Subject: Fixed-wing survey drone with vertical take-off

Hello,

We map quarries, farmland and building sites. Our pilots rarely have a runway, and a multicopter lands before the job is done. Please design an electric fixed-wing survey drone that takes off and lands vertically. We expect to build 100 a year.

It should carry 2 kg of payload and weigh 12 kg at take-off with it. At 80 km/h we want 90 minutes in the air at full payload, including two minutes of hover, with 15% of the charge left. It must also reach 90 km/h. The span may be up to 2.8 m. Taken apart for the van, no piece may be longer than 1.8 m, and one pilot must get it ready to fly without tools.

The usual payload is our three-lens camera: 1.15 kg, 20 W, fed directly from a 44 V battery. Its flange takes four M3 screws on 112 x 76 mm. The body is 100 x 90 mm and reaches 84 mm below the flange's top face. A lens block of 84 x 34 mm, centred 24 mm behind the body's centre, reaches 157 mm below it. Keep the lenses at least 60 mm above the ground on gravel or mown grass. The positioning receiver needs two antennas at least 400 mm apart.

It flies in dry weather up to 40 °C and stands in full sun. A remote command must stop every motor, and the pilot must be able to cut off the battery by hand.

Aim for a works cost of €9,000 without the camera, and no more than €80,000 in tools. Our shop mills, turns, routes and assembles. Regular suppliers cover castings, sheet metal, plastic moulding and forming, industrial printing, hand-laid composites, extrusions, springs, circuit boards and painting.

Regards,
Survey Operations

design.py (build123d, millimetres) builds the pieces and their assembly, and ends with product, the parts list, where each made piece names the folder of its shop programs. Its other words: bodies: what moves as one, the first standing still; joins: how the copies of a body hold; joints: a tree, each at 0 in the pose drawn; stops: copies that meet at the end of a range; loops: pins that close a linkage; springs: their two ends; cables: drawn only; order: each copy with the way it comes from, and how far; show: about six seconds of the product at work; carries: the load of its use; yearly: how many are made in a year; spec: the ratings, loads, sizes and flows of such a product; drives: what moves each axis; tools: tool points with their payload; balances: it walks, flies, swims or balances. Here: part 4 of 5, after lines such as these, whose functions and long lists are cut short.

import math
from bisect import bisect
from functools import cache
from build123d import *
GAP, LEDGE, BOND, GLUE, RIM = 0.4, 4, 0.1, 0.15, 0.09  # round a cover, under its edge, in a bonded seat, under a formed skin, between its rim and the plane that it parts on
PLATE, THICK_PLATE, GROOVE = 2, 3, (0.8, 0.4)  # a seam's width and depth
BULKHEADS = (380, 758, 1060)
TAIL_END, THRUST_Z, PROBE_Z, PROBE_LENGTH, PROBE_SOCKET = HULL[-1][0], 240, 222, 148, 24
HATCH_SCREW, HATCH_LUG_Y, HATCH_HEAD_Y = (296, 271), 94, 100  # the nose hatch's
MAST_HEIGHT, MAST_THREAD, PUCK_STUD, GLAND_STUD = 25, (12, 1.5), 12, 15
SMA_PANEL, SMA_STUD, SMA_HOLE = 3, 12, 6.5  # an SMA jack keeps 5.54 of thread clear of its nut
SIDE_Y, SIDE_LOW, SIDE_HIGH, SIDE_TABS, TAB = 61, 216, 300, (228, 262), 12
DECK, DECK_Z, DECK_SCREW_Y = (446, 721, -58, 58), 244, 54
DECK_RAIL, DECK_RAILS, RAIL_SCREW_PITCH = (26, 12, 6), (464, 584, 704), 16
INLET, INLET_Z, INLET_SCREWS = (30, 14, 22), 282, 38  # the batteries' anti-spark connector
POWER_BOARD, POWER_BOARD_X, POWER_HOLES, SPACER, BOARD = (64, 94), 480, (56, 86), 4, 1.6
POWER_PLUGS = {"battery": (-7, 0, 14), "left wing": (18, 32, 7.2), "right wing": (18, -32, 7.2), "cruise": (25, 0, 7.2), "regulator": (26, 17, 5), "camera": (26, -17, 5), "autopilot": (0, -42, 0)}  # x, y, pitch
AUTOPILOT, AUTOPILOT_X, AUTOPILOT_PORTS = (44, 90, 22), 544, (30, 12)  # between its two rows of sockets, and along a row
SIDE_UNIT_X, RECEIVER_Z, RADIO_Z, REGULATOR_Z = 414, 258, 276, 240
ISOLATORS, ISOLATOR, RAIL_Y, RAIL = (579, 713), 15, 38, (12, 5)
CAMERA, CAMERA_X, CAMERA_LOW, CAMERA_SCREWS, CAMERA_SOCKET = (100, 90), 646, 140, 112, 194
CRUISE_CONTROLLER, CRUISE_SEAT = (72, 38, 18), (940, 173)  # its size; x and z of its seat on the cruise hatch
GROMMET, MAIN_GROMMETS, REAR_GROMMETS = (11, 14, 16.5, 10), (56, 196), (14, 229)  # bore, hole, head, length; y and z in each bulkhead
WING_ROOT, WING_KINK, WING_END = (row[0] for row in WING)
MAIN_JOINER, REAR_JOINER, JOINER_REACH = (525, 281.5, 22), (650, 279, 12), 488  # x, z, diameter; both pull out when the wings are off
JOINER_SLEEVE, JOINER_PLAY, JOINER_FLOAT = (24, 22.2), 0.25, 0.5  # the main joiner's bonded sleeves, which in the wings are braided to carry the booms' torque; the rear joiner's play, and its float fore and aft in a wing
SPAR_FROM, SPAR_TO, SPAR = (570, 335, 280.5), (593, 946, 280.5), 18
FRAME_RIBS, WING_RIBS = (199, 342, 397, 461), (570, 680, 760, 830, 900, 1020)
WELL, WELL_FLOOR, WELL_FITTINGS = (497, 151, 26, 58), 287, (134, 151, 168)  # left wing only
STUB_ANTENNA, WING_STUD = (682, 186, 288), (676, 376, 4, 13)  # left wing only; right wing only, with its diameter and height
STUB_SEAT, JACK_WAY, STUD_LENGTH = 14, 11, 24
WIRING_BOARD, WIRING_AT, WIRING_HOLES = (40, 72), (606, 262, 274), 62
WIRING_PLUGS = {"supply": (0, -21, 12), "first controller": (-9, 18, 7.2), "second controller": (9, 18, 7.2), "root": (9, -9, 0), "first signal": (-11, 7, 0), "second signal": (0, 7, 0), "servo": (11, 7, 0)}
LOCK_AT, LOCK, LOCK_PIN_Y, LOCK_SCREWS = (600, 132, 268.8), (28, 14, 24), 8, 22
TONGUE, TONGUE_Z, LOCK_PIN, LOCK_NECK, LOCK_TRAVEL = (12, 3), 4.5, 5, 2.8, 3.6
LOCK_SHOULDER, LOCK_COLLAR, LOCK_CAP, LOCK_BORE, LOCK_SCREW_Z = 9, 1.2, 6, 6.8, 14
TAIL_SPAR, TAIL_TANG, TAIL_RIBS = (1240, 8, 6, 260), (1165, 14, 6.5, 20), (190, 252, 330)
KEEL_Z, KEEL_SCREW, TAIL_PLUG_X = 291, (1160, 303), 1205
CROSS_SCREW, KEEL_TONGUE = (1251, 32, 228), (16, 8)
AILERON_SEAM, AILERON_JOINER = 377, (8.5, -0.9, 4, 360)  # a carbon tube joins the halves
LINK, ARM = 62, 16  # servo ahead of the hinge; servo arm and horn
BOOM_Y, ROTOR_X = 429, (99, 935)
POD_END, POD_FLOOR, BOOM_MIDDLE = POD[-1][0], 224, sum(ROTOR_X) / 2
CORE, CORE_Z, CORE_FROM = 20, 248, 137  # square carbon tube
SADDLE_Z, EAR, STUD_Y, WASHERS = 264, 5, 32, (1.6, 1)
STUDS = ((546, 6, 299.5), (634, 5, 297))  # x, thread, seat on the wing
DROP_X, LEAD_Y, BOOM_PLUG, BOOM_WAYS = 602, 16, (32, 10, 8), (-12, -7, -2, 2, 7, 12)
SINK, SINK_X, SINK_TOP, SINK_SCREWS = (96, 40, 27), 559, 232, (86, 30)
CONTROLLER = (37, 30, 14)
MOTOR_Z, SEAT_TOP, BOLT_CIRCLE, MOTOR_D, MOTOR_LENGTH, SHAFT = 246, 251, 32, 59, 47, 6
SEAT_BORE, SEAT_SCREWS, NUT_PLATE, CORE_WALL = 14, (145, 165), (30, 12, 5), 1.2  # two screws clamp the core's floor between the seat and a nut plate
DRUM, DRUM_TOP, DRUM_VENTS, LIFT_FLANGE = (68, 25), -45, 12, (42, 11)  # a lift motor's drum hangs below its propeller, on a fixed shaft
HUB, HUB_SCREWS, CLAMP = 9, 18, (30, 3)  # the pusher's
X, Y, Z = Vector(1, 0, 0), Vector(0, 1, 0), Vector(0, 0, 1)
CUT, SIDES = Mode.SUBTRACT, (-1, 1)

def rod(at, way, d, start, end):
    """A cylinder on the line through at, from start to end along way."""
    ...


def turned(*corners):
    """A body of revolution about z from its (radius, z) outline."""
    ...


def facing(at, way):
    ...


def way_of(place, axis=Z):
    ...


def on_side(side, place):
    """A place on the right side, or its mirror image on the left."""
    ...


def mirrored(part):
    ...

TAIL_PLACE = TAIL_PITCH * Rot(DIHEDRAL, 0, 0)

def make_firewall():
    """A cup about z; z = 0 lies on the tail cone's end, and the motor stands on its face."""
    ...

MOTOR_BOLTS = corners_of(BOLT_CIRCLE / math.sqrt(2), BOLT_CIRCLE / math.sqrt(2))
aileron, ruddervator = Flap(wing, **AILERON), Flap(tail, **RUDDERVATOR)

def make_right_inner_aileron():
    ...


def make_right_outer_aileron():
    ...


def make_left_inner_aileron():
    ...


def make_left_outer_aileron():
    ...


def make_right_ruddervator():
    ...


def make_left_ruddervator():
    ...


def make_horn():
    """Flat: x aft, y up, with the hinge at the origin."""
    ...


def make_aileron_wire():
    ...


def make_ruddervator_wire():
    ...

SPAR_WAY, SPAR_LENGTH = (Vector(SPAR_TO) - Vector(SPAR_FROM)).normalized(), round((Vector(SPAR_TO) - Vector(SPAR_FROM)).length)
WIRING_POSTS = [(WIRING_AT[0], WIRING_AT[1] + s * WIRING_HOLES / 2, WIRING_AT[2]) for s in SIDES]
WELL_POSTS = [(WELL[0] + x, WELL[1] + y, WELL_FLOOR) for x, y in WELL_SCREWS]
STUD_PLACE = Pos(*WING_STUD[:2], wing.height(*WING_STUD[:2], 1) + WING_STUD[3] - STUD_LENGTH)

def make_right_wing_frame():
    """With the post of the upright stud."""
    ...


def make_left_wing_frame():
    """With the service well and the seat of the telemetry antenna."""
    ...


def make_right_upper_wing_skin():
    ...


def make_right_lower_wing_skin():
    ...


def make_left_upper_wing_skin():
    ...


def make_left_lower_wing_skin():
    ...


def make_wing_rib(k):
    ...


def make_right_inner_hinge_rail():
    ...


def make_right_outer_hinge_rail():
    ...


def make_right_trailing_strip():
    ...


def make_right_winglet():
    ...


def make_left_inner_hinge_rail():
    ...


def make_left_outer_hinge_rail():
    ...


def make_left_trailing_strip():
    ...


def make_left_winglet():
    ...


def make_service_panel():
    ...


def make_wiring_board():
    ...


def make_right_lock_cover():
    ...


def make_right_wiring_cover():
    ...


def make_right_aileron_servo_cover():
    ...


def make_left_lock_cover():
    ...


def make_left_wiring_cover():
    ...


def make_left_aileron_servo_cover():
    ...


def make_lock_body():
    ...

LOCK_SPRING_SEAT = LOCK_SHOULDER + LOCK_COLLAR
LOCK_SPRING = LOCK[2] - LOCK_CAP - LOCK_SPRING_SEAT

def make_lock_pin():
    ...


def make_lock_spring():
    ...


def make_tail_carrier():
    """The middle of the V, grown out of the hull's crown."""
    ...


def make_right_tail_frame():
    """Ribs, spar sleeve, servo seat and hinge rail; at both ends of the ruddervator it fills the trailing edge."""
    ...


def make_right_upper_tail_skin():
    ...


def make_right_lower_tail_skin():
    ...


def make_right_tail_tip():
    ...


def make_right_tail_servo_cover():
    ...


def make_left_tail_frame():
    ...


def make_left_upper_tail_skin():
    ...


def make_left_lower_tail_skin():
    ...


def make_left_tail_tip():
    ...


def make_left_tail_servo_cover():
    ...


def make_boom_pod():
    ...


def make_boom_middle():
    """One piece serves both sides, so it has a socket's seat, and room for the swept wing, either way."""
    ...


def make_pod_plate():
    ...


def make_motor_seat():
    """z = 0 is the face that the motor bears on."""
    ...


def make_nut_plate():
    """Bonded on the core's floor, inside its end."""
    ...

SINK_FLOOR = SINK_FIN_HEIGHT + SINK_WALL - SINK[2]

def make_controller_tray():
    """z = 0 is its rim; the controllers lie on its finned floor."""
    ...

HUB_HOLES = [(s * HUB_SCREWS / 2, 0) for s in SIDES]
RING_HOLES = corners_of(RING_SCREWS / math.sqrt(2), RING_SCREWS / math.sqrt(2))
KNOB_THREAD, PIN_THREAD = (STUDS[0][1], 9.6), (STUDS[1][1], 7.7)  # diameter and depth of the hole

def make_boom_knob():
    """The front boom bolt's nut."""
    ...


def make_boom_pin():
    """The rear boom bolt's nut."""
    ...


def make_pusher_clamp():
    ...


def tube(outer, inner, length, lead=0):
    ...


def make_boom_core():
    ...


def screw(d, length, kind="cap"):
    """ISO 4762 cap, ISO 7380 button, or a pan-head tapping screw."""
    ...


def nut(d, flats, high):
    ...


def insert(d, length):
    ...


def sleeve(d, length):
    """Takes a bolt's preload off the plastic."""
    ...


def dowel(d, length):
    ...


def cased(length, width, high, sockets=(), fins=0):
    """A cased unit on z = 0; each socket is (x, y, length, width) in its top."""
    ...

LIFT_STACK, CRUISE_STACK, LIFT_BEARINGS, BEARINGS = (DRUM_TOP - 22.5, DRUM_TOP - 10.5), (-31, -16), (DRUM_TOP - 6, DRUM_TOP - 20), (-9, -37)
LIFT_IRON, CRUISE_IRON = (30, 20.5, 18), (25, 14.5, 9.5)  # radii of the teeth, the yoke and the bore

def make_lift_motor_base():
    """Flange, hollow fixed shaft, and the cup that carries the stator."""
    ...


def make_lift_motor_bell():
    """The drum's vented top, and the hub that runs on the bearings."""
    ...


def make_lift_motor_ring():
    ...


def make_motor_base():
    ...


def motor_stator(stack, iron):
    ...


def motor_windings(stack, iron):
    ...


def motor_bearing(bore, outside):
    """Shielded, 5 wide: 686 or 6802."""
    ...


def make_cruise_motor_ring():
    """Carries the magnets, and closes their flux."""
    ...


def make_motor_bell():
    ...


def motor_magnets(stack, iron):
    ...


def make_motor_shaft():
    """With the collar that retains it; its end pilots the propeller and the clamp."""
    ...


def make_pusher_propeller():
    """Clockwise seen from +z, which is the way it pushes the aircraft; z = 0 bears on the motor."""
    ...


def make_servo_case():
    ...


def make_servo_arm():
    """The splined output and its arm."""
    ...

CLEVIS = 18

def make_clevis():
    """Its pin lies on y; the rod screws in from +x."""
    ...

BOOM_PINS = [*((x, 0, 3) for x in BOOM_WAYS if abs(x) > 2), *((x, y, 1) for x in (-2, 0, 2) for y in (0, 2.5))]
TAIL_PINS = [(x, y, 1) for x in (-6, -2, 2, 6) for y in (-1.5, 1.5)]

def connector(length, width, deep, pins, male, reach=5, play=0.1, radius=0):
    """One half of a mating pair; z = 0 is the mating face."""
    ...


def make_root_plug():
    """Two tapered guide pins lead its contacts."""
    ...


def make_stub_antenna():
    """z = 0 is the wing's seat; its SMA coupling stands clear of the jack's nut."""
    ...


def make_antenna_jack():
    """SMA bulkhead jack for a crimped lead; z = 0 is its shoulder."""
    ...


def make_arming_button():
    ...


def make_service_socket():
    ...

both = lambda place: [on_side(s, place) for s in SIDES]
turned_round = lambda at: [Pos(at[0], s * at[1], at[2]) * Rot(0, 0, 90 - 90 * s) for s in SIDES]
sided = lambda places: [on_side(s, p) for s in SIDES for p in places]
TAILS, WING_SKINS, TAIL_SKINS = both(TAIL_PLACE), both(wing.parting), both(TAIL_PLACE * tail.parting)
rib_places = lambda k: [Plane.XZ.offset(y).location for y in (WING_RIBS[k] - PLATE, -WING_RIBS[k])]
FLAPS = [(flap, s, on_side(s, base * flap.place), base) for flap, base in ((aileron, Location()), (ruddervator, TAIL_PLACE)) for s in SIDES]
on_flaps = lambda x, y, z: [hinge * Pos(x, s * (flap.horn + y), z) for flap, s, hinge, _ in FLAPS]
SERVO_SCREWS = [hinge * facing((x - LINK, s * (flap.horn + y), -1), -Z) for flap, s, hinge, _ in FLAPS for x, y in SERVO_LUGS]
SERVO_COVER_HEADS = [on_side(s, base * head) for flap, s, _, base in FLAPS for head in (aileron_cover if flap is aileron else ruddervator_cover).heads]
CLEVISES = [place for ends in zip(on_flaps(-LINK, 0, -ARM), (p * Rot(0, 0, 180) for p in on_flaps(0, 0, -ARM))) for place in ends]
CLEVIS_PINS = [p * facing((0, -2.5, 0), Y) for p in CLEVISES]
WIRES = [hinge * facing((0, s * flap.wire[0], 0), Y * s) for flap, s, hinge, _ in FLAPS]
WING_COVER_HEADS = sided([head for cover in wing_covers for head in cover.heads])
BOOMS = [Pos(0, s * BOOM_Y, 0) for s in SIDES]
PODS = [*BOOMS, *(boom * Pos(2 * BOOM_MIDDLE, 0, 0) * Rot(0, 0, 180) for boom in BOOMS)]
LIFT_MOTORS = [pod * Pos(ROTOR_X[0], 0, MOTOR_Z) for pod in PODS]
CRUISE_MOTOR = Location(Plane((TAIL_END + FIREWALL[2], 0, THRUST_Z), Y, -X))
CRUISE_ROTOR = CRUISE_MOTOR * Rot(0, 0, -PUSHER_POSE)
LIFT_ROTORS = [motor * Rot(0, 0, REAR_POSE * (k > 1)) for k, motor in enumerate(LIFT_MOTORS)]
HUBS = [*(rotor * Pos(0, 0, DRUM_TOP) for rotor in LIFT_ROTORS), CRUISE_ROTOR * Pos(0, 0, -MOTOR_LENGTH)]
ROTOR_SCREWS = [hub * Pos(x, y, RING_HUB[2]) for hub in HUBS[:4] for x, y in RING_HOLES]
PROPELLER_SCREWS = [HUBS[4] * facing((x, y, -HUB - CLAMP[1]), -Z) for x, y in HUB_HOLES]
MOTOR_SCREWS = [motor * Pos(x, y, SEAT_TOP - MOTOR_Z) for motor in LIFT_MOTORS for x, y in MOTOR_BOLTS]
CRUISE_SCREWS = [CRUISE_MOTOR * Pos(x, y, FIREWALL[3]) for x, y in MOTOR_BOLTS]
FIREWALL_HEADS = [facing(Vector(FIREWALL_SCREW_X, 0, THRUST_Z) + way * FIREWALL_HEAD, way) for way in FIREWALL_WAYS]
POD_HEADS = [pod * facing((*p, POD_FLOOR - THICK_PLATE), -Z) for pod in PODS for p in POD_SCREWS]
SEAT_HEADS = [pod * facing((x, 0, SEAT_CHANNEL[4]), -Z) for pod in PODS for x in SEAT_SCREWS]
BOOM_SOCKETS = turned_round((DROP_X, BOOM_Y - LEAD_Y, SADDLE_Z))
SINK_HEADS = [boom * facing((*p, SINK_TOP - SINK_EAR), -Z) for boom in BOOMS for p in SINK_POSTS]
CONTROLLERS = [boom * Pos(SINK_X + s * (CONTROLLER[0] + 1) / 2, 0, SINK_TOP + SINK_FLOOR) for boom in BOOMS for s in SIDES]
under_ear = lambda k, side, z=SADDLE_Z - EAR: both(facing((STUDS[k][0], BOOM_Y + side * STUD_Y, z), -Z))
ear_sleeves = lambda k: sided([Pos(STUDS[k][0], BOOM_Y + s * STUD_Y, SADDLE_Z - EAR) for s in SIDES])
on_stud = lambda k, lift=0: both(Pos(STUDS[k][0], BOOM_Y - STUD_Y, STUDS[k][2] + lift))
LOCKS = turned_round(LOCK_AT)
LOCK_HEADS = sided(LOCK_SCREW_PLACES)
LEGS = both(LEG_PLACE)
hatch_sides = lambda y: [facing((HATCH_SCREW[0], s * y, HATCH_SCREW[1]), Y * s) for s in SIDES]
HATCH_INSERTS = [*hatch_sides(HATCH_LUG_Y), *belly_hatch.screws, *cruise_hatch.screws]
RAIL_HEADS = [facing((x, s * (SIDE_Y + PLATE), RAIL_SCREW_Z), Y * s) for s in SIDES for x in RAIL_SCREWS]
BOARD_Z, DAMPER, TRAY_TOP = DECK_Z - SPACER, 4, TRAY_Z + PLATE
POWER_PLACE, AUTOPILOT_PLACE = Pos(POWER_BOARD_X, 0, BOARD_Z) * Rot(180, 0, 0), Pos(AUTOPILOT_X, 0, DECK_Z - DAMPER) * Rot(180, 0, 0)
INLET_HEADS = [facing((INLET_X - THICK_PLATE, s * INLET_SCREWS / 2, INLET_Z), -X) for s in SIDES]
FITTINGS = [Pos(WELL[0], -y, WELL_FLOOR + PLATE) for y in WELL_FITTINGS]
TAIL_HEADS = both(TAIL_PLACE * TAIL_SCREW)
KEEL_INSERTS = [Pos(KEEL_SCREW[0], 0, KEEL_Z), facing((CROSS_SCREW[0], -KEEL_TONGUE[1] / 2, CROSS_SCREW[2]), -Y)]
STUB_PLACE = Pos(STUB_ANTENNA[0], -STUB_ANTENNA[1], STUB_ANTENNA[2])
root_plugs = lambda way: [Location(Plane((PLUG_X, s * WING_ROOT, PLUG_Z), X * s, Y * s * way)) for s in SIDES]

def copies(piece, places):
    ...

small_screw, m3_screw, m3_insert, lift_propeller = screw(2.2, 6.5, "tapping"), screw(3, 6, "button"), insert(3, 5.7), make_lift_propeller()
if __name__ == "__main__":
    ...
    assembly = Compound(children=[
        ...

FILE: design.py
        Location(Plane((TAIL_END, 0, THRUST_Z), Y, X)) * make_firewall(),  # Firewall-1
        *copies(m3_screw, FIREWALL_HEADS),  # Firewall screw
        CRUISE_MOTOR * make_motor_base(),  # Cruise motor base-1
        CRUISE_MOTOR * motor_stator(CRUISE_STACK, CRUISE_IRON),  # Cruise motor stator-1
        CRUISE_MOTOR * motor_windings(CRUISE_STACK, CRUISE_IRON),  # Cruise motor windings-1
        *copies(motor_bearing(SHAFT, 13), [CRUISE_MOTOR * Pos(0, 0, z) for z in BEARINGS]),  # Cruise motor bearing
        CRUISE_ROTOR * make_motor_bell(),  # Cruise motor bell-1
        CRUISE_ROTOR * motor_magnets(CRUISE_STACK, CRUISE_IRON),  # Cruise motor magnets-1
        CRUISE_ROTOR * make_cruise_motor_ring(),  # Cruise motor ring-1
        CRUISE_ROTOR * make_motor_shaft(),  # Cruise motor shaft-1
        *copies(screw(4, 10), CRUISE_SCREWS),  # Cruise motor screw
        HUBS[4] * make_pusher_propeller(),  # Pusher propeller-1
        HUBS[4] * Pos(0, 0, -HUB) * make_pusher_clamp(),  # Pusher clamp-1
        *copies(screw(3, 20), PROPELLER_SCREWS),  # Propeller screw

        WING_SKINS[0] * make_left_upper_wing_skin(),  # Left upper wing skin-1
        WING_SKINS[1] * make_right_upper_wing_skin(),  # Right upper wing skin-1
        WING_SKINS[0] * make_left_lower_wing_skin(),  # Left lower wing skin-1
        WING_SKINS[1] * make_right_lower_wing_skin(),  # Right lower wing skin-1
        make_left_wing_frame(),  # Left wing frame-1
        make_right_wing_frame(),  # Right wing frame-1
        *copies(make_wing_rib(0), rib_places(0)),  # First wing rib
        *copies(make_wing_rib(1), rib_places(1)),  # Second wing rib
        *copies(make_wing_rib(2), rib_places(2)),  # Third wing rib
        *copies(make_wing_rib(3), rib_places(3)),  # Fourth wing rib
        *copies(make_wing_rib(4), rib_places(4)),  # Fifth wing rib
        *copies(make_wing_rib(5), rib_places(5)),  # Sixth wing rib
        make_left_inner_hinge_rail(),  # Left inner hinge rail-1
        make_right_inner_hinge_rail(),  # Right inner hinge rail-1
        make_left_outer_hinge_rail(),  # Left outer hinge rail-1
        make_right_outer_hinge_rail(),  # Right outer hinge rail-1
        make_left_trailing_strip(),  # Left trailing strip-1
        make_right_trailing_strip(),  # Right trailing strip-1
        make_left_winglet(),  # Left winglet-1
        make_right_winglet(),  # Right winglet-1
        STUD_PLACE * dowel(WING_STUD[2], STUD_LENGTH),  # Wing stud-1
        *copies(tube(*JOINER_SLEEVE, JOINER_REACH - WING_ROOT), both(facing((MAIN_JOINER[0], WING_ROOT + BOND, MAIN_JOINER[1]), Y))),  # Wing joiner sleeve
        *copies(tube(SPAR, SPAR - 2, SPAR_LENGTH - 1, 0.5), both(facing(SPAR_FROM, SPAR_WAY))),  # Wing spar
        make_left_lock_cover(),  # Left lock cover-1
        make_right_lock_cover(),  # Right lock cover-1
        make_left_wiring_cover(),  # Left wiring cover-1
        make_right_wiring_cover(),  # Right wiring cover-1
        *copies(small_screw, WING_COVER_HEADS),  # Wing cover screw
        *copies(make_root_plug(), root_plugs(-1)),  # Root plug
        *copies(make_wiring_board(), turned_round(WIRING_AT)),  # Wiring board
        *copies(small_screw, sided([Pos(p) * Pos(0, 0, BOARD) for p in WIRING_POSTS])),  # Wiring board screw
        *copies(make_lock_body(), LOCKS),  # Lock body
        *copies(screw(3, 10, "button"), LOCK_HEADS),  # Lock screw
        *copies(make_lock_pin(), LOCKS),  # Lock pin
        *copies(make_lock_spring(), [lock * Pos(0, 0, LOCK_SPRING_SEAT) for lock in LOCKS]),  # Lock spring
        *copies(turned((0, 0), (4, 0), (4, 0.5 - LOCK_CAP), (3.5, -LOCK_CAP), (0, -LOCK_CAP)), [lock * Pos(0, 0, LOCK[2]) for lock in LOCKS]),  # Lock cap
        Pos(WELL[0], -WELL[1], WELL_FLOOR) * make_service_panel(),  # Service panel-1
        *copies(small_screw, [Pos(x, -y, z + PLATE) for x, y, z in WELL_POSTS]),  # Service panel screw
        FITTINGS[0] * make_arming_button(),  # Arming button-1
        *copies(make_service_socket(), FITTINGS[1:]),  # Service socket
        *copies(nut(8, 13, 4), [p * Pos(0, 0, -PLATE) * Rot(180, 0, 0) for p in FITTINGS]),  # Panel nut
        STUB_PLACE * make_stub_antenna(),  # Telemetry antenna-1
        STUB_PLACE * Pos(0, 0, -SMA_PANEL) * make_antenna_jack(),  # Antenna jack-1
        FLAPS[0][2] * make_left_inner_aileron(),  # Left inner aileron-1
        FLAPS[1][2] * make_right_inner_aileron(),  # Right inner aileron-1
        FLAPS[0][2] * make_left_outer_aileron(),  # Left outer aileron-1
        FLAPS[1][2] * make_right_outer_aileron(),  # Right outer aileron-1
        *copies(tube(AILERON_JOINER[2], 2, AILERON_JOINER[3]), both(aileron.place * facing((AILERON_JOINER[0], AILERON_SEAM - AILERON_JOINER[3] / 2, AILERON_JOINER[1]), Y))),  # Aileron joiner
        *copies(make_aileron_wire(), WIRES[:2]),  # Aileron wire
        make_left_aileron_servo_cover(),  # Left aileron servo cover-1
        make_right_aileron_servo_cover(),  # Right aileron servo cover-1

        make_tail_carrier(),  # Tail carrier-1
        *copies(insert(4, 8), KEEL_INSERTS),  # Keel insert
        Pos(KEEL_SCREW[0], 0, KEEL_SCREW[1]) * screw(4, 20),  # Keel screw-1
        facing((CROSS_SCREW[0], -CROSS_SCREW[1], CROSS_SCREW[2]), -Y) * screw(4, 35),  # Cross screw-1
        Pos(TAIL_PLUG_X, 0, KEEL_Z) * connector(22, 10, 9, TAIL_PINS, False),  # Tail socket-1
        Pos(TAIL_PLUG_X, 0, KEEL_Z) * Rot(180, 0, 0) * connector(22, 10, 8, TAIL_PINS, True),  # Tail plug-1
        *copies(tube(TAIL_SPAR[1], TAIL_SPAR[1] - 2, TAIL_SPAR[3] - TAIL_SPAR[2], 0.5), both(TAIL_PLACE * facing((TAIL_SPAR[0], TAIL_SPAR[2], 0), Y))),  # Tail spar
        TAIL_SKINS[0] * make_left_upper_tail_skin(),  # Left upper tail skin-1
        TAIL_SKINS[1] * make_right_upper_tail_skin(),  # Right upper tail skin-1
        TAIL_SKINS[0] * make_left_lower_tail_skin(),  # Left lower tail skin-1
        TAIL_SKINS[1] * make_right_lower_tail_skin(),  # Right lower tail skin-1
        TAILS[0] * make_left_tail_frame(),  # Left tail frame-1
        TAILS[1] * make_right_tail_frame(),  # Right tail frame-1
        TAILS[0] * make_left_tail_tip(),  # Left tail tip-1
        TAILS[1] * make_right_tail_tip(),  # Right tail tip-1
        *copies(screw(2.9, 9.5, "tapping"), TAIL_HEADS),  # Tail panel screw
        FLAPS[2][2] * make_left_ruddervator(),  # Left ruddervator-1
        FLAPS[3][2] * make_right_ruddervator(),  # Right ruddervator-1
        *copies(make_ruddervator_wire(), WIRES[2:]),  # Ruddervator wire
        TAILS[0] * make_left_tail_servo_cover(),  # Left tail servo cover-1
        TAILS[1] * make_right_tail_servo_cover(),  # Right tail servo cover-1

        *copies(make_servo_case(), [p * Rot(90 - 90 * s, 0, 0) for p, s in zip(on_flaps(-LINK, 0, 0), SIDES * 2)]),  # Servo
        *copies(make_servo_arm(), [p * Rot(0, 0, 90 - 90 * s) for p, s in zip(on_flaps(-LINK, 0, 0), SIDES * 2)]),  # Servo arm
        *copies(small_screw, SERVO_SCREWS),  # Servo screw
        *copies(small_screw, SERVO_COVER_HEADS),  # Servo cover screw
        *copies(make_horn(), [p * Plane.XZ.offset(-PLATE / 2).location for p in on_flaps(0, 0, 0)]),  # Horn
        *copies(make_clevis(), CLEVISES),  # Clevis
        *copies(nut(2, 4, 1.6), [p * facing((CLEVIS, 0, 0), X) for p in CLEVISES]),  # Clevis nut
        *copies(dowel(2, 5), CLEVIS_PINS),  # Clevis pin
        *copies(Part() + rod((0, 0, 0), Z, 2, -40, 0), [p * facing((0, 0, 0), X) for p in on_flaps(20 - LINK / 2, 0, -ARM)]),  # Pushrod

        *copies(make_boom_middle(), BOOMS),  # Boom middle
        *copies(make_boom_pod(), PODS),  # Boom pod
        *copies(make_boom_core(), [boom * Location(Plane((CORE_FROM, 0, CORE_Z), Y, X)) for boom in BOOMS]),  # Boom core
        *copies(make_nut_plate(), [pod * Pos(sum(SEAT_SCREWS) / 2, 0, CORE_Z - CORE / 2 + CORE_WALL) for pod in PODS]),  # Seat nut plate
        *copies(connector(*BOOM_PLUG, BOOM_PINS, False, 6, 0), BOOM_SOCKETS),  # Boom socket
        *copies(connector(*BOOM_PLUG, BOOM_PINS, True, 6), [p * Rot(180, 0, 0) for p in BOOM_SOCKETS]),  # Boom plug
        *copies(sleeve(6, EAR), ear_sleeves(0)),  # Front ear sleeve
        *copies(sleeve(5, EAR), ear_sleeves(1)),  # Rear ear sleeve
        *copies(sleeve(6, STUDS[0][2] - SADDLE_Z), both(Pos(STUDS[0][0], BOOM_Y - STUD_Y, SADDLE_Z))),  # Front wing sleeve
        *copies(sleeve(5, STUDS[1][2] - SADDLE_Z), both(Pos(STUDS[1][0], BOOM_Y - STUD_Y, SADDLE_Z))),  # Rear wing sleeve
        *copies(tube(12, 6.4, WASHERS[0]), [*under_ear(0, -1), *under_ear(0, 1), *on_stud(0)]),  # Front boom washer
        *copies(screw(6, 50), under_ear(0, -1, SADDLE_Z - EAR - WASHERS[0])),  # Front boom bolt
        *copies(screw(5, 45), under_ear(1, -1, SADDLE_Z - EAR - WASHERS[1])),  # Rear boom bolt
        *copies(make_boom_knob(), on_stud(0, WASHERS[0])),  # Boom knob
        *copies(tube(10, 5.3, WASHERS[1]), [*under_ear(1, -1), *under_ear(1, 1), *on_stud(1)]),  # Rear boom washer
        *copies(make_boom_pin(), on_stud(1, WASHERS[1])),  # Boom pin
        *copies(screw(6, 16), under_ear(0, 1, SADDLE_Z - EAR - WASHERS[0])),  # Front saddle screw
        *copies(screw(5, 16), under_ear(1, 1, SADDLE_Z - EAR - WASHERS[1])),  # Rear saddle screw
        *copies(insert(6, 10), under_ear(0, 1, SADDLE_Z)),  # Front saddle insert
        *copies(insert(5, 10), under_ear(1, 1, SADDLE_Z)),  # Rear saddle insert
        *copies(make_controller_tray(), [boom * Pos(SINK_X, 0, SINK_TOP) for boom in BOOMS]),  # Controller tray
        *copies(screw(2.9, 13, "tapping"), SINK_HEADS),  # Controller tray screw
        *copies(cased(*CONTROLLER, fins=6), CONTROLLERS),  # Lift controller
        *copies(make_motor_seat(), LIFT_MOTORS),  # Motor seat
        *copies(screw(3, 10), SEAT_HEADS),  # Seat screw
        *copies(make_pod_plate(), [pod * Pos(0, 0, POD_FLOOR - THICK_PLATE) for pod in PODS]),  # Pod plate
        *copies(screw(2.9, 9.5, "tapping"), POD_HEADS),  # Pod plate screw
        *copies(make_lift_motor_base(), LIFT_MOTORS),  # Lift motor base
        *copies(motor_stator(LIFT_STACK, LIFT_IRON), LIFT_MOTORS),  # Lift motor stator
        *copies(motor_windings(LIFT_STACK, LIFT_IRON), LIFT_MOTORS),  # Lift motor windings
        *copies(motor_bearing(15, 24), [motor * Pos(0, 0, z) for motor in LIFT_MOTORS for z in LIFT_BEARINGS]),  # Lift motor bearing
        *copies(make_lift_motor_bell(), LIFT_ROTORS),  # Lift motor bell
        *copies(motor_magnets(LIFT_STACK, LIFT_IRON), LIFT_ROTORS),  # Lift motor magnets
        *copies(make_lift_motor_ring(), LIFT_ROTORS),  # Lift motor ring
        *copies(screw(4, 12), MOTOR_SCREWS),  # Lift motor screw
        *copies(mirrored(lift_propeller), [HUBS[0], HUBS[3]]),  # Clockwise propeller
        *copies(lift_propeller, HUBS[1:3]),  # Anticlockwise propeller
        *copies(screw(3, 10), ROTOR_SCREWS),  # Rotor screw
    ])


# ---------------------------------------------------------------- the product

WHITE, BLACK, ANODISED = "#eceef4 paint", "#17181c paint", "#1b1c20 anodised aluminium"
HANDS = ("Left", "Right")
handed = lambda *names: [f"{hand} {name}" for name in names for hand in HANDS]
made = lambda material, finish, *names: {name: {"folder": name.lower().replace(" ", "_"), "material": material, "finish": finish} for name in names}
standard = lambda size, *names, **more: {name: {"bought": size, **more} for name in names}
unit = lambda bought, grams, finish="black plastic", **more: {"bought": bought, "grams": grams, "finish": finish, **more}
thread = lambda male, d, pitch, start, end, at=(0, 0): {"male": male, "d": d, "pitch": pitch, "from": [*at, start], "to": [*at, end]}
carbon = lambda size, grams: unit(f"carbon fibre tube {size}", grams, material="carbon fibre")
DARK = {"finish": "blackened steel"}
LIFT_NAME, CRUISE_NAME = "fixed-shaft outrunner motor 6012, 160 rpm/V, 44 V, 1350 W", "outrunner motor 5015, 210 rpm/V, 44 V, 1400 W"
RIB_NAMES = [f"{rank} wing rib" for rank in ("First", "Second", "Third", "Fourth", "Fifth", "Sixth")]
HULL_SEATS, HULL_BARS = ("Front antenna seat", "Mast seat", "Rear antenna seat"), ("Front belly bar", "Rear belly bar", "Front cruise bar", "Rear cruise bar")
HULL_FITTINGS = ("Nose block", "Front cradle", "Rear cradle", *HULL_BARS, "Tail seat", "Firewall ring")
SERVO_NAME = "digital wing servo 30 x 10 x 35, 7.4 V, 1.0 N m, metal gearbox 300:1, potentiometer"


def motor_parts(kind, bought, base, stator, windings, bearing, magnets):
    """What both kinds of motor have, with the grams of each."""
    return {f"{kind} motor base": unit(bought, base, ANODISED, material="aluminium", threads=[thread(False, 4, 0.7, 0, -8, p) for p in MOTOR_BOLTS]),
            f"{kind} motor stator": unit(bought, stator, "dark grey steel", material="steel"), f"{kind} motor windings": unit(bought, windings, "copper", material="copper"),
            f"{kind} motor bearing": unit(bought, bearing, "steel", material="steel"), f"{kind} motor magnets": unit(bought, magnets, "nickel", material="steel")}


# Every screw that goes into metal, but for the hatch side screws, is set with thread-locker, which no join names
pieces = {
    **made("PC-ABS", WHITE, *handed("hull", "upper wing skin", "lower wing skin", "upper tail skin", "lower tail skin")),
    **made("PA12", WHITE, "Nose hatch", "Battery hatch", "Belly hatch", "Cruise hatch", "Fin", "Tail carrier", "Boom middle", "Boom pod", *HULL_SEATS,
           *handed("leg", "wing frame", "trailing strip", "winglet", "lock cover", "wiring cover", "inner aileron", "outer aileron", "aileron servo cover", "tail frame", "tail tip", "ruddervator", "tail servo cover")),
    **made("PA12", "white plastic", *HULL_FITTINGS, *handed("sill rail", "root rib", "inner hinge rail", "outer hinge rail")),
    **made("PA12", BLACK, *handed("vent grille")),
    **made("phenolic laminate", "black plastic", "Front bulkhead", "Main bulkhead", "Rear bulkhead", "Side plate", "Deck", "Battery tray", "Service panel", "Pod plate", "Horn", *RIB_NAMES),
    **made("aluminium 6061-T6", ANODISED, "Firewall", "Motor seat", "Controller tray", "Boom knob", "Boom pin", "Pusher clamp", "Lock body"),
    **made("aluminium 6063-T6", "aluminium", "Deck rail", "Payload rail", "Seat nut plate"),
    **made("aluminium 6061-T6", WHITE, "Mast"),
    **made("aluminium 7075-T6", "aluminium", "Lock tongue"),
    **made("stainless steel 303", "stainless steel", "Lock pin"),
    **made("stainless steel 304", "stainless steel", "Aileron wire", "Ruddervator wire", "Lock spring"),
    **made("FR4", "green plastic", "Power board", "Wiring board"),
    **standard("INSERT M3x5.7", "Hatch insert", "Tray insert"), **standard("INSERT M4x8", "Keel insert"),
    **standard("INSERT M5x10", "Leg insert", "Rear saddle insert"), **standard("INSERT M6x10", "Front saddle insert"),
    **standard("TAPPING 2.2x6.5", "Wing cover screw", "Wiring board screw", "Servo screw", "Servo cover screw", "Service panel screw"),
    **standard("TAPPING 2.9x9.5", "Tail panel screw", "Pod plate screw"), **standard("TAPPING 2.9x13", "Controller tray screw"),
    **standard("ISO7380 M3x6", "Hatch screw", "Rail screw", "Deck screw", "Firewall screw"), **standard("ISO7380 M3x8", "Tray screw", "Inlet screw"), **standard("ISO7380 M3x10", "Lock screw", "Isolator screw"),
    **standard("ISO7380 M3x12", "Board screw"), **standard("ISO4762 M3x8", "Camera screw"), **standard("ISO4762 M3x10", "Seat screw"),
    **standard("ISO4762 M3x20", "Propeller screw", **DARK), **standard("ISO4762 M3x10", "Rotor screw", **DARK), **standard("ISO4762 M4x10", "Cruise motor screw", **DARK), **standard("ISO4762 M4x12", "Lift motor screw", **DARK),
    **standard("ISO4762 M4x20", "Keel screw"), **standard("ISO4762 M4x35", "Cross screw", **DARK), **standard("ISO4762 M5x16", "Rear saddle screw"), **standard("ISO4762 M5x12", "Leg screw"),
    **standard("ISO4762 M5x45", "Rear boom bolt"), **standard("ISO4762 M6x16", "Front saddle screw"), **standard("ISO4762 M6x50", "Front boom bolt"),
    **standard("ISO7089 M6", "Front boom washer"), **standard("ISO7089 M5", "Rear boom washer"), **standard("ISO10511 M3", "Deck nut"),
    **standard("ISO4035 M6x0.75", "Antenna nut"), **standard("ISO4035 M8x0.75", "Panel nut"), **standard("ISO4026 M8x6", "Lock cap"), **standard("ROD M2x40", "Pushrod"), **standard("ISO4032 M2", "Clevis nut"),
    **standard("ISO2338 2x5", "Clevis pin"), **standard("ISO2338 4x24", "Wing stud"), **standard("FOOT 10x3", "Foot pad"), **standard("MAGNET 10x3", "Hatch magnet"),

    "Main joiner": carbon("22 x 20 x 976", 100), "Rear joiner": carbon("12 x 10 x 976", 52), "Wing spar": carbon("18 x 16 x 610", 51), "Tail spar": carbon("8 x 6 x 254", 9),
    "Aileron joiner": carbon("4 x 2 x 360", 5), "Boom core": carbon("20 x 20 x 1.2 square, 760, supplied cut and drilled", 104),
    "Centre joiner sleeve": carbon("24 x 22.2 x 232", 24), "Wing joiner sleeve": carbon("24 x 22.2 x 372, braided at 45 degrees", 38), "Leg rod": unit("pultruded glass fibre rod 8 x 170", 17, "white plastic", material="glass fibre"),
    **motor_parts("Lift", LIFT_NAME, 54, 72, 46, 7, 30), "Lift motor ring": unit(LIFT_NAME, 44, "blackened steel", material="steel"),
    "Lift motor bell": unit(LIFT_NAME, 30, "aluminium", material="aluminium", threads=[thread(False, 3, 0.5, DRUM_TOP, DRUM_TOP - 6, p) for p in RING_HOLES]),
    **motor_parts("Cruise", CRUISE_NAME, 36, 72, 46, 3, 28), "Cruise motor shaft": unit(CRUISE_NAME, 12, "steel", material="steel"),
    "Cruise motor ring": unit(CRUISE_NAME, 70, "blackened steel", material="steel"),
    "Cruise motor bell": unit(CRUISE_NAME, 28, ANODISED, material="aluminium", threads=[thread(False, 3, 0.5, -MOTOR_LENGTH, -38.5, p) for p in HUB_HOLES]),
    "Clockwise propeller": unit("carbon propeller 20 x 7 CW, ring hub", 44, "#2b2f3a plastic"), "Anticlockwise propeller": unit("carbon propeller 20 x 7 CCW, ring hub", 44, "#2b2f3a plastic"),
    "Pusher propeller": unit("carbon propeller 16 x 10 pusher", 34, "#1b1c22 plastic"),
    "Lift controller": unit("brushless motor controller 12S 40 A", 38, "dark blue plastic"), "Cruise controller": unit("brushless motor controller 12S 60 A", 74, "dark blue plastic"),
    "Servo": unit(SERVO_NAME, 24, "#b0262a plastic"), "Servo arm": unit(SERVO_NAME, 2),
    "Clevis": unit("steel clevis M2", 1.6, "zinc steel", material="steel", threads=[{"male": False, "d": 2, "pitch": 0.4, "from": [CLEVIS, 0, 0], "to": [10, 0, 0]}]),
    "Hatch side screw": unit("knurled thumb screw M3 x 12 with collar, head 12", 3.9, "stainless steel", material="stainless steel 304", threads=[thread(True, 3, 0.5, 0, -12)]),
    "Battery": unit("semi-solid lithium-ion battery pack 6S 22.2 V 22 Ah, 110 A continuous, 220 A peak, with protection board and thermistor", 1950, "#2c4f8a plastic"),
    "Main fuse": unit("in-line holder with a bolt-down fuse 150 A 58 V", 28), "Battery plug": unit("anti-spark cable socket, 2 x 150 A, with precharge resistor", 18, "#d9a514 plastic"),
    "Battery inlet": unit("anti-spark panel plug, 2 x 150 A", 20, "#d9a514 plastic", threads=[thread(False, 3, 0.5, 0, -5, (s * INLET_SCREWS / 2, 0)) for s in SIDES]),
    "Grommet": unit("nylon snap bush, 11 bore, for a 14 hole in a 3 panel", 0.6, material="PA6"),
    "Battery pad": unit("self-adhesive foam pad 30 x 150 x 4", 2, "black foam", material="foam"),
    "Battery strap": unit("hook-and-loop strap 20 x 500", 8, "black fabric", material="fabric"),
    "Autopilot": unit("flight controller board in its case, with gyros, accelerometers, barometer and a Pixhawk analogue power port, 5 V 2.5 W", 78, "#d9661f plastic"), "Autopilot damper": unit("self-adhesive damping pad 12 x 12 x 4", 0.3, "grey foam", material="foam"),
    "RTK receiver": unit("dual-antenna RTK receiver, 5 V 1 W", 52, "dark grey plastic"), "Radio": unit("telemetry and control radio 900 MHz, 5 V 3 W", 30, "dark grey plastic"),
    "Servo regulator": unit("step-down regulator 12S to 7.4 V 10 A", 34, "dark blue plastic"), "Airspeed sensor": unit("differential pressure sensor with two ports, 5 V", 9),
    "Airspeed probe": unit("pitot-static probe 16 x 180", 24, "#2b2f3a plastic"), "Status light": unit("panel indicator 8 mm, 5 V", 2),
    "Front antenna": unit("helical satellite antenna 21 x 86", 22, threads=[thread(True, 6, 0.75, 0, -SMA_STUD)]), "Rear antenna": unit("helical satellite antenna 24 x 68", 22, threads=[thread(True, 6, 0.75, 0, -SMA_STUD)]),
    "Telemetry antenna": unit("stub antenna 900 MHz, SMA", 9, threads=[thread(False, 6, 0.75, 3.5, SMA_STUD - SMA_PANEL)]),
    "Antenna jack": unit("SMA bulkhead jack, rear-mounted", 4, "brass", material="brass", threads=[thread(True, 6, 0.75, 0, SMA_STUD)]),
    "Satellite puck": unit("satellite receiver and compass 80 mm, 5 V", 58, "#1d2030 plastic", threads=[thread(True, *MAST_THREAD, 0, -PUCK_STUD)]),
    "Mast gland": unit("cable gland M12 x 1.5, long thread", 4, threads=[thread(True, *MAST_THREAD, 0, -GLAND_STUD)]),
    "Arming button": unit("sealed push button 8 mm", 4, "dark grey steel", threads=[thread(True, 8, 0.75, 0, -10)]),
    "Service socket": unit("sealed panel socket M8, 4 pole", 5, "dark grey steel", threads=[thread(True, 8, 0.75, 0, -10)]),
    "Root socket": unit("floating snap-in drawer socket, 2 x 60 A, 16 signals and 1 coaxial", 15, material="PA6"), "Root plug": unit("drawer plug with guide pins, 2 x 60 A, 16 signals and 1 coaxial", 14),
    "Boom socket": unit("gold-plated socket, 4 x 35 A and 6 signals", 6), "Boom plug": unit("gold-plated plug, 4 x 35 A and 6 signals", 6),
    "Tail socket": unit("gold-plated socket, 8 pole", 3), "Tail plug": unit("gold-plated plug, 8 pole", 3),
    **{name: unit(f"stainless spacer sleeve {size}", grams, "stainless steel", material="stainless steel 304")
       for name, size, grams in (("Front ear sleeve", "8 x 6.2 x 5", 0.8), ("Rear ear sleeve", "7 x 5.2 x 5", 0.7), ("Front wing sleeve", "8 x 6.2 x 35.5", 5.5), ("Rear wing sleeve", "7 x 5.2 x 33", 4))},
    "Board spacer": unit("nylon spacer 6 x 3.2 x 4", 0.1, material="PA6"),
    "Isolator": unit("rubber isolator 14 x 15, M3", 4, "black rubber", threads=[thread(True, 3, 0.5, 0, 7), thread(False, 3, 0.5, -ISOLATOR, 6 - ISOLATOR)]),
    "Survey camera": unit("three-lens oblique survey camera, 12S input, 20 W", 1150, "#20222a plastic"),
}
for name, threads in {
    "Deck rail": [thread(False, 3, 0.5, 0, DECK_RAIL[2], (0, SIDE_Y - DECK_SCREW_Y))],
    "Seat nut plate": [thread(False, 3, 0.5, 0, NUT_PLATE[2], (x - sum(SEAT_SCREWS) / 2, 0)) for x in SEAT_SCREWS],
    "Mast": [thread(False, *MAST_THREAD, 0, MAST_HEIGHT)],
    "Boom knob": [thread(False, KNOB_THREAD[0], 1, 0, KNOB_THREAD[1] - 1.6)],
    "Boom pin": [thread(False, PIN_THREAD[0], 0.8, 0, PIN_THREAD[1] - 1.3)],
}.items():
    pieces[name]["threads"] = threads


def some(name, *numbers):
    """Copies by their places in a list, which count from 0."""
    return [f"{name}-{k + 1}" for k in numbers]


one = lambda name, k=0: f"{name}-{k + 1}"
batch = lambda k, size: range(k * size, (k + 1) * size)
xyz = lambda v: [round(c, 5) for c in Vector(v)]
MOTORS = [("Lift", k) for k in range(4)] + [("Cruise", 0)]
ROTORS = ("front left rotor", "front right rotor", "rear left rotor", "rear right rotor", "pusher")
PROPELLERS = ("Clockwise propeller-1", "Anticlockwise propeller-1", "Anticlockwise propeller-2", "Clockwise propeller-2", "Pusher propeller-1")
HUB_FIXINGS = [*(some("Rotor screw", *batch(k, 4)) for k in range(4)), ["Pusher clamp-1", *some("Propeller screw", 0, 1)]]
SURFACES = ("left aileron", "right aileron", "left ruddervator", "right ruddervator")
SURFACE_PIECES = [[one(f"{hand} inner aileron"), one(f"{hand} outer aileron"), one("Aileron joiner", k)] for k, hand in enumerate(HANDS)] + [[one(name)] for name in handed("ruddervator")]
SERVO_COVERS = [one(name) for name in handed("aileron servo cover", "tail servo cover")]
HINGE_WIRES = [*some("Aileron wire", 0, 1), *some("Ruddervator wire", 0, 1)]
wing_sleeves = lambda k: [one("Front wing sleeve", k), one("Rear wing sleeve", k)]
boom_sleeves = lambda k: [*some("Front ear sleeve", *batch(k, 2)), *some("Rear ear sleeve", *batch(k, 2))]
turning = lambda kind, k: [one(f"{kind} motor {part}", k) for part in ("bell", "magnets", "ring", *["shaft"] * (kind == "Cruise"))]
standing = lambda kind, k: [*(one(f"{kind} motor {part}", k) for part in ("base", "stator", "windings")), *some(f"{kind} motor bearing", *batch(k, 2))]

bodies, joints, loops, drives, stops, springs = {"frame": []}, [], [], [], [], []
for k, (name, motor) in enumerate(zip(ROTORS, MOTORS)):
    bodies[name] = [*turning(*motor), PROPELLERS[k], *HUB_FIXINGS[k]]
    joints.append({"name": name, "type": "hinge", "on": "frame", "moves": name, "at": xyz((HUBS[k] * Pos(0, 0, -10 if k < 4 else 24)).position), "axis": xyz(way_of(HUBS[k]))})
    rated, peak, rpm = (1.2, 1.8, 6000) if k < 4 else (0.9, 1.4, 7500)
    drives.append({"joint": name, "by": [standing(*motor)[0], turning(*motor)[0]], "rated": rated, "peak": peak, "speed": 6 * rpm, "brake": False})
for k, (name, (flap, s, hinge, _)) in enumerate(zip(SURFACES, FLAPS)):
    axis, throw = xyz(way_of(hinge, Y)), [-flap.throw, flap.throw]
    bodies |= {name: [*SURFACE_PIECES[k], one("Horn", k)], f"{name} servo": [one("Servo arm", k)], f"{name} rod": [one("Pushrod", k), *(copy for part in ("Clevis", "Clevis nut", "Clevis pin") for copy in some(part, *batch(k, 2)))]}
    joints += [{"name": f"{name} servo", "type": "hinge", "on": "frame", "moves": f"{name} servo", "at": xyz(on_flaps(-LINK, -6, 0)[k].position), "axis": axis, "range": throw},
               {"name": f"{name} rod", "type": "hinge", "on": f"{name} servo", "moves": f"{name} rod", "at": xyz(CLEVISES[2 * k].position), "axis": axis},
               {"name": name, "type": "hinge", "on": "frame", "moves": name, "at": xyz((hinge * Pos(0, s * flap.lugs[1])).position), "axis": axis}]
    loops.append({"between": [f"{name} rod", name], "at": xyz(CLEVISES[2 * k + 1].position), "axis": axis})
    drives.append({"joint": f"{name} servo", "by": [one("Servo", k), one("Servo arm", k)], "rated": 0.5, "peak": 1.0, "speed": 400, "brake": False})
for k, lock in enumerate(LOCKS):
    name, height = f"{HANDS[k].lower()} wing lock", lambda z: xyz((lock * Pos(0, 0, z)).position)
    bodies[name] = [one("Lock pin", k)]
    joints.append({"name": name, "type": "slide", "on": "frame", "moves": name, "at": height(TONGUE_Z), "axis": [0, 0, 1], "range": [0, LOCK_TRAVEL]})
    stops += [{"joint": name, "at": 0, "between": [one("Lock pin", k), one("Lock body", k)]}, {"joint": name, "at": LOCK_TRAVEL, "between": [one("Lock pin", k), one("Lock cap", k)]}]
    springs.append({"copy": one("Lock spring", k), "from": [name, height(LOCK_SPRING_SEAT)], "to": ["frame", height(LOCK_SPRING_SEAT + LOCK_SPRING)]})

joined = lambda how, host, *guests: [[guest, host, how] for guest in guests]
joins = [
    *joined("glue", "Right hull-1", "Left hull-1"),
    *(join for hull in handed("hull") for join in joined("glue", one(hull), *map(one, (*HULL_FITTINGS, *HULL_SEATS, "Front bulkhead", "Main bulkhead", "Rear bulkhead", "Fin")))),
    *joined("glue", "Nose block-1", "Airspeed probe-1", "Hatch magnet-1"), *joined("glue", "Nose hatch-1", "Hatch magnet-2"), *joined("glue", "Front antenna seat-1", "Hatch magnet-3"),
    *joined("glue", "Battery hatch-1", *some("Hatch magnet", 3, 5, 7)), *([*some("Hatch magnet", *batch(k, 2)), "magnet"] for k in range(4)),
    *joined("glue", "Mast seat-1", *some("Status light", 0, 1)), *joined("glue", "Rear cradle-1", "Front bulkhead-1"), *joined("glue", "Tail seat-1", "Tail socket-1", "Fin-1"), *joined("glue", "Fin-1", "Foot pad-3"),
    *joined("glue", "Right wing frame-1", "Wing stud-1"),
    *joined("glue", "Front bulkhead-1", *some("Side plate", 0, 1)), *joined("glue", "Main bulkhead-1", *some("Side plate", 0, 1)),
    *joined("glue", "Centre joiner sleeve-1", *some("Side plate", 0, 1)),
    *joined("snap", "Main bulkhead-1", *some("Grommet", 0, 1)), *joined("snap", "Rear bulkhead-1", *some("Grommet", 2, 3)),
    *joined("glue", "Tail carrier-1", "Tail plug-1", *some("Tail spar", 0, 1)),
    *joined("glue", "Side plate-1", "Radio-1", "Servo regulator-1"), *joined("glue", "Side plate-2", "RTK receiver-1"),
    *joined("glue", "Deck-1", *some("Autopilot damper", 0, 1, 2, 3)), *joined("glue", "Autopilot-1", *some("Autopilot damper", 0, 1, 2, 3)),
    *joined("glue", "Battery tray-1", "Airspeed sensor-1", *some("Battery pad", 0, 1)), *joined("glue", "Cruise hatch-1", "Cruise controller-1"), *joined("glue", "Main fuse-1", *some("Battery", 0, 1)),
    *([one("Lift controller", k), one("Controller tray", k // 2), "glue"] for k in range(4)),
    *(join for strap in some("Battery strap", 0, 1) for join in joined("tie", strap, "Battery tray-1", *some("Battery", 0, 1))),
    *joined("press", "Battery inlet-1", "Battery plug-1"), *([one("Boom plug", k), one("Boom socket", k), "press"] for k in range(2)),
    *joined("press", "Nose hatch-1", *some("Hatch insert", 0, 1)), *(join for k, bar in enumerate(HULL_BARS, 1) for join in joined("press", one(bar), *some("Hatch insert", *batch(k, 2)))),
    *joined("press", "Front cradle-1", *some("Tray insert", 0, 1)), *joined("press", "Rear cradle-1", *some("Tray insert", 2, 3)), *joined("press", "Tail seat-1", "Keel insert-1"), *joined("press", "Tail carrier-1", "Keel insert-2"),
    *([one("Clevis pin", k), one("Clevis", k), "press"] for k in range(8)), *([one("Horn", k), SURFACE_PIECES[k][0], "glue"] for k in range(4)),
]
# A lock tongue is bonded with its wing locked on, which sets the wing's end float
for k, hand in enumerate(HANDS):
    own = lambda *names: [one(f"{hand} {name}") for name in names]
    hull, sill, root_rib, frame, winglet, tail_frame, leg = own("hull", "sill rail", "root rib", "wing frame", "winglet", "tail frame", "leg")
    wing_skins, tail_skins = own("upper wing skin", "lower wing skin"), own("upper tail skin", "lower tail skin")
    spar, ribs, pods, core = one("Wing spar", k), [one(name, k) for name in RIB_NAMES], some("Boom pod", k, k + 2), one("Boom core", k)
    joins += [*joined("glue", hull, sill, root_rib, *own("vent grille")), *joined("glue", sill, one("Hatch magnet", 4 + 2 * k)),
              *joined("glue", root_rib, "Centre joiner sleeve-1", one("Lock tongue", k)), *joined("snap", root_rib, one("Root socket", k)),
              *joined("glue", *wing_skins), *(join for skin in wing_skins for join in joined("glue", skin, frame, winglet, *ribs, *own("inner hinge rail", "outer hinge rail"))),
              *joined("glue", frame, spar, *own("trailing strip"), one("Wing joiner sleeve", k), one("Root plug", k), *wing_sleeves(k)), *joined("glue", spar, *ribs[:-1]), *joined("glue", winglet, HINGE_WIRES[k]),
              *joined("press", frame, one("Front saddle insert", k), one("Rear saddle insert", k)), *joined("glue", *SURFACE_PIECES[k]),
              *joined("glue", *tail_skins), *(join for skin in tail_skins for join in joined("glue", skin, tail_frame, *own("tail tip"))), *joined("glue", tail_frame, HINGE_WIRES[k + 2]),
              *joined("glue", core, one("Boom middle", k), *pods, *some("Seat nut plate", k, k + 2)), *joined("glue", one("Boom middle", k), *pods, one("Boom socket", k), *boom_sleeves(k)),
              *joined("glue", leg, one("Leg rod", k), one("Foot pad", k)), *joined("press", leg, one("Leg insert", k))]


def put(names, way=None, travel=40):
    return {"put": [names] if isinstance(names, str) else names, **({"from": xyz(way), "travel": travel} if way is not None else {})}


def led(names, *moves):
    return {"put": [names] if isinstance(names, str) else names, "path": [xyz(move) for move in moves]}


def driven(name, places, numbers=None, travel=30):
    """Screws, inserts or pins, each along its own axis; those that share a direction share a step."""
    ways = {}
    for k in numbers or range(len(places)):
        ways.setdefault(tuple(xyz(way_of(places[k]))), []).append(one(name, k))
    return [put(names, way, travel) for way, names in ways.items()]


def group(name, steps, way, travel):
    return [{"group": name, "steps": steps}, put(f"@{name}", way, travel)]


def servo_steps(k):
    down, across = way_of(FLAPS[k][2], -Z), way_of(FLAPS[k][2], Y)
    ends = [put(one(part, j), way_of(CLEVISES[j], -X), 20) for part in ("Clevis nut", "Clevis") for j in batch(k, 2)]
    return [put([one("Servo", k), one("Servo arm", k)], down, 40), *driven("Servo screw", SERVO_SCREWS, batch(k, 2)), put(SERVO_COVERS[k], down, 30), *driven("Servo cover screw", SERVO_COVER_HEADS, batch(k, 2)),
            *group(f"{SURFACES[k]} linkage", [put(one("Pushrod", k)), *ends], down, 30), put(some("Clevis pin", *batch(k, 2)), across, 10)]


def boom_steps(k):
    steps = [put(one("Boom core", k)), put(one("Seat nut plate", k), -X, 50), put(one("Seat nut plate", k + 2), X, 50), put(one("Boom middle", k), X, 600),
             put([*boom_sleeves(k), one("Boom socket", k)], Z, 20), put(one("Boom plug", k), Z, 20)]
    for j, out in ((k, -X), (k + 2, X)):
        rotor = [put([*standing("Lift", j), *turning("Lift", j)]), put(PROPELLERS[j], Z, 70), *driven("Rotor screw", ROTOR_SCREWS, batch(j, 4), 70)]
        steps += [put(one("Boom pod", j), out, 200), led(one("Motor seat", j), -Z * 8, out * 25, -Z * 50), *driven("Seat screw", SEAT_HEADS, batch(j, 2)),
                  put(one("Pod plate", j), -Z, 50), *driven("Pod plate screw", POD_HEADS, batch(j, 3)), *group(ROTORS[j], rotor, -Z, 50), *driven("Lift motor screw", MOTOR_SCREWS, batch(j, 4))]
    return [*steps, *group(f"controllers {k + 1}", [put(one("Controller tray", k)), put(some("Lift controller", *batch(k, 2)), Z, 30)], -Z, 30), *driven("Controller tray screw", SINK_HEADS, batch(k, 4))]


def wing_steps(k):
    s, hand = SIDES[k], HANDS[k]
    along, hinge = way_of(on_side(s, facing(SPAR_FROM, SPAR_WAY))), FLAPS[k][2]
    out, (inner, outer, joiner) = way_of(hinge, Y * s), SURFACE_PIECES[k]
    panel = group("service panel", [put("Service panel-1"), put(["Arming button-1", *some("Service socket", 0, 1)], Z, 20), put(some("Panel nut", 0, 1, 2), -Z, 20)], Z, 40)
    bones = [put(one(f"{hand} wing frame")), put([one("Front saddle insert", k), one("Rear saddle insert", k), *wing_sleeves(k)], -Z, 40), put(one("Wing joiner sleeve", k), Y * -s, 390),
             put(one("Wing spar", k), along, 180), *(put(one(name, k), along, SPAR_TO[1] - y + 20) for name, y in zip(RIB_NAMES[:-1], WING_RIBS))]
    return [put(one(f"{hand} lower wing skin")), *group(f"{hand.lower()} wing's bones", bones, Z, 50), put(one(RIB_NAMES[-1], k), Z),
            *(put(one(f"{hand} {name}"), Z, 50) for name in ("inner hinge rail", "outer hinge rail", "winglet", "upper wing skin")), put(one(f"{hand} trailing strip"), X, 60),
            *group(SURFACES[k], [put(inner), put(joiner, out, 190), put(outer, out, 190), put(one("Horn", k), -Z, 20)], way_of(hinge, X), 80), put(HINGE_WIRES[k], out, 720), *servo_steps(k),
            put(one("Root plug", k), Y * -s, 20), led(one("Lock body", k), Y * 5 * s, Z * 40), *driven("Lock screw", LOCK_HEADS, batch(k, 2)),
            put(one("Wiring board", k), Z, 40), put(some("Wiring board screw", *batch(k, 2)), Z, 40), put(one(f"{hand} wiring cover"), Z, 20), put(some("Wing cover screw", *batch(2 * k + 1, 4)), Z, 20),
            *([*panel, put(some("Service panel screw", 0, 1), Z, 20), put("Antenna jack-1", -Z, 40), put("Antenna nut-3", Z, 20), put("Telemetry antenna-1", Z, 20)] if s < 0 else [put("Wing stud-1", Z, 30)]),
            *group(f"{hand.lower()} boom", boom_steps(k), -Z, 40), put([*some("Front boom washer", k, k + 2), *some("Rear boom washer", k, k + 2)], -Z, 40),
            put([one(name, k) for name in ("Front boom bolt", "Rear boom bolt", "Front saddle screw", "Rear saddle screw")], -Z, 60),
            put([one("Front boom washer", k + 4), one("Rear boom washer", k + 4)], Z, 20), put([one("Boom knob", k), one("Boom pin", k)], Z, 20)]


def tail_steps(k):
    s, hand, hinge = SIDES[k], HANDS[k], FLAPS[k + 2][2]
    out = way_of(TAILS[k], Y * s)
    panel = [put(one(f"{hand} lower tail skin")), *(put(one(f"{hand} {name}"), way_of(TAILS[k]), 30) for name in ("tail frame", "tail tip", "upper tail skin")),
             *group(SURFACES[k + 2], [put(SURFACE_PIECES[k + 2]), put(one("Horn", k + 2), way_of(hinge, -Z), 20)], way_of(hinge, X), 90), put(HINGE_WIRES[k + 2], way_of(hinge, Y * -s), 390), *servo_steps(k + 2)]
    return [put(one("Tail spar", k), out, 50), *group(f"{hand.lower()} tail", panel, out, 240), *driven("Tail panel screw", TAIL_HEADS, [k])]


frame_steps = [put("Front bulkhead-1"), put("Battery inlet-1", X, 20), *driven("Inlet screw", INLET_HEADS), put(some("Side plate", 0, 1), X, 20), put(some("Deck rail", *range(6)), Z, 80), *driven("Rail screw", RAIL_HEADS),
               put(["Radio-1", "Servo regulator-1"], Y, 20), put("RTK receiver-1", -Y, 20), *group("main bulkhead", [put("Main bulkhead-1"), put(some("Grommet", 0, 1), X, 15)], X, 20)]
deck_steps = [put("Deck-1"), put(some("Board spacer", 0, 1, 2, 3), -Z), put("Power board-1", -Z), put(some("Board screw", 0, 1, 2, 3), -Z), put(some("Isolator", 0, 1, 2, 3), -Z), put(some("Deck nut", *range(8)), Z),
              put(some("Payload rail", 0, 1), -Z), put(some("Isolator screw", 0, 1, 2, 3), -Z), put(some("Autopilot damper", 0, 1, 2, 3), -Z), put("Autopilot-1", -Z)]


def half_steps(k):
    """A half of the hull, with what is bonded to it alone."""
    hand, inside = HANDS[k], Y * -SIDES[k]
    return [put(one(f"{hand} hull")), *group(f"{hand.lower()} root", [put(one(f"{hand} root rib")), put(one("Lock tongue", k), inside, 40)], inside, 160), put([one(f"{hand} sill rail"), one(f"{hand} vent grille")], inside, 130)]


def leg_steps(k):
    way, name = way_of(LEGS[k]), f"{HANDS[k]} leg"
    return [*group(name.lower(), [put(one(name)), put([one("Leg rod", k), one("Leg insert", k)], way, 180), put(one("Foot pad", k), -Z, 10)], -way, 50), led(one("Leg screw", k), way * 14, Z * 230)]


antenna_steps = lambda k, name: group(name.lower(), [put(one(f"{name} seat")), put(one(name), Z, 20), put(one("Antenna nut", k), -Z, 20)], -Y, 60)
cruise_steps = [put("Firewall-1"), put([*standing("Cruise", 0), *turning("Cruise", 0)], X, 30), *driven("Cruise motor screw", CRUISE_SCREWS, travel=50)]
order = [
    *half_steps(1), *(put(one(name), -Y, 230) for name in (*HULL_FITTINGS, "Mast seat")), *antenna_steps(0, "Front antenna"), *antenna_steps(1, "Rear antenna"),
    *group("inner frame", frame_steps, -Y, 230), *group("rear bulkhead", [put("Rear bulkhead-1"), put(some("Grommet", 2, 3), X, 15)], -Y, 120), *group("left half", half_steps(0), -Y, 130),
    put("Centre joiner sleeve-1", Y, 240), *(put(one("Root socket", k), Y * s, 20) for k, s in enumerate(SIDES)), put("Airspeed probe-1", -X, 50), *leg_steps(0), *leg_steps(1), put("Fin-1", -Z, 40), put("Foot pad-3", -Z, 10),
    put(some("Hatch insert", *range(2, 10)), -Z, 40), put([*some("Tray insert", 0, 1, 2, 3), *some("Hatch magnet", 0, 2, 4, 6)], Z, 200), put(["Keel insert-1", "Tail socket-1", "Mast-1", *some("Status light", 0, 1)], Z, 30),
    put("Mast gland-1", -Z, 260), put("Satellite puck-1", Z, 20),
    *group("cruise drive", cruise_steps, X, 40), *driven("Firewall screw", FIREWALL_HEADS, travel=12),
    *group("cruise hatch", [put("Cruise hatch-1"), put("Cruise controller-1", Z, 20)], -Z, 50), put(some("Hatch screw", 4, 5, 6, 7), -Z, 30),
    *group("deck", deck_steps, -Z, 180), put(some("Deck screw", *range(6)), -Z, 150), put("Survey camera-1", -Z, 130), put(some("Camera screw", 0, 1, 2, 3), -Z, 150),
    put("Belly hatch-1", -Z, 90), put(some("Hatch screw", 0, 1, 2, 3), -Z, 30),
    *group("tail", [put("Tail carrier-1"), put("Tail plug-1", -Z, 20), put("Keel insert-2", -Y, 20), *tail_steps(0), *tail_steps(1)], Z, 90), put("Keel screw-1", Z, 40), put("Cross screw-1", -Y, 50),
    put(["Main joiner-1", "Rear joiner-1"], Y, 620),
    *(step for k, s in enumerate(SIDES) for step in (*group(f"{HANDS[k].lower()} wing", wing_steps(k), Y * s, 390), put(one("Lock pin", k), Z, 40), put(one("Lock spring", k), Z, 30), put(one("Lock cap", k), Z, 20),
                                                    put(one(f"{HANDS[k]} lock cover"), Z, 20), put(some("Wing cover screw", *batch(2 * k, 4)), Z, 20))),
    put("Battery tray-1", Z, 190), put([*some("Tray screw", 0, 1, 2, 3), "Airspeed sensor-1"], Z, 190), put(some("Battery pad", 0, 1), Z, 190), put(some("Battery", 0, 1), Z, 180), {"put": some("Battery strap", 0, 1), "in_place": "tied"}, put("Main fuse-1", Z, 110),
    *group("nose hatch", [put("Nose hatch-1"), put("Hatch magnet-2", -Z, 60), *driven("Hatch insert", HATCH_INSERTS, [0, 1])], Z, 110), *driven("Hatch side screw", hatch_sides(HATCH_HEAD_Y)),
    put(PROPELLERS[4], X, 30), put("Pusher clamp-1", X, 20), *driven("Propeller screw", PROPELLER_SCREWS),
    put("Battery plug-1", -X, 30), *group("battery hatch", [put("Battery hatch-1"), put(some("Hatch magnet", 3, 5, 7), -Z, 60)], Z, 110),
]


def cable(d, colour, *corners):
    """Straight runs between the corners, each rounded to more than three diameters."""
    points = [Vector(c) for c in corners]
    ways = [(b - a).normalized() for a, b in zip(points, points[1:])]
    marks = [(points[0], ways[0])]
    for corner, before, after in zip(points[1:], ways, ways[1:]):
        reach = 3.15 * d * math.tan(math.radians(before.get_angle(after)) / 2)
        marks += [(corner - before * reach, before), (corner + after * reach, after)]
    return {"d": d, "finish": f"{colour} rubber", "through": [["frame", xyz(at), xyz(way)] for at, way in (*marks, (points[-1], ways[-1]))]}


def rising(at, z):
    """A lead's end in a socket that looks up or down, and its first corner."""
    return [Vector(at), Vector(at[0], at[1], z)]


def falling(at, z):
    return rising(at, z)[::-1]


power_pad = lambda name, pole=0: tuple((POWER_PLACE * Pos(POWER_PLUGS[name][0], POWER_PLUGS[name][1] + pole * POWER_PLUGS[name][2] / 2, BOARD)).position)
wiring_pad = lambda name, k, pole=0: tuple((turned_round(WIRING_AT)[k] * Pos(WIRING_PLUGS[name][0] + pole * WIRING_PLUGS[name][2] / 2, WIRING_PLUGS[name][1], BOARD)).position)
port = lambda row, k, shift=0: (AUTOPILOT_X + row * AUTOPILOT_PORTS[0] / 2, k * AUTOPILOT_PORTS[1] + shift, DECK_Z - DAMPER - AUTOPILOT[2] + 3)
side_socket = lambda side, x, high, z: [(SIDE_UNIT_X + x, side * y, z) for y in (SIDE_Y - high + 3, 36)]
through = lambda x, hole, side, y=0, z=0: [(x + s * 14, side * hole[0] + y, hole[1] + z) for s in SIDES]
main_grommet, rear_grommet = (lambda *at: through(BULKHEADS[1], MAIN_GROMMETS, *at)), (lambda *at: through(BULKHEADS[2], REAR_GROMMETS, *at))
cruise_end = lambda way, y, z, out=0: (CRUISE_SEAT[0] + way * (CRUISE_CONTROLLER[0] / 2 + out), y, CRUISE_SEAT[1] + z)
POLES, PHASES = ((-1, "black"), (1, "red")), ((-1, "blue"), (0, "yellow"), (1, "red"))
CONTROLLER_TOP, RISER_Y, CAMERA_FACE = SINK_TOP + SINK_FLOOR + CONTROLLER[2], 84, CAMERA_X - CAMERA[0] / 2 + 3
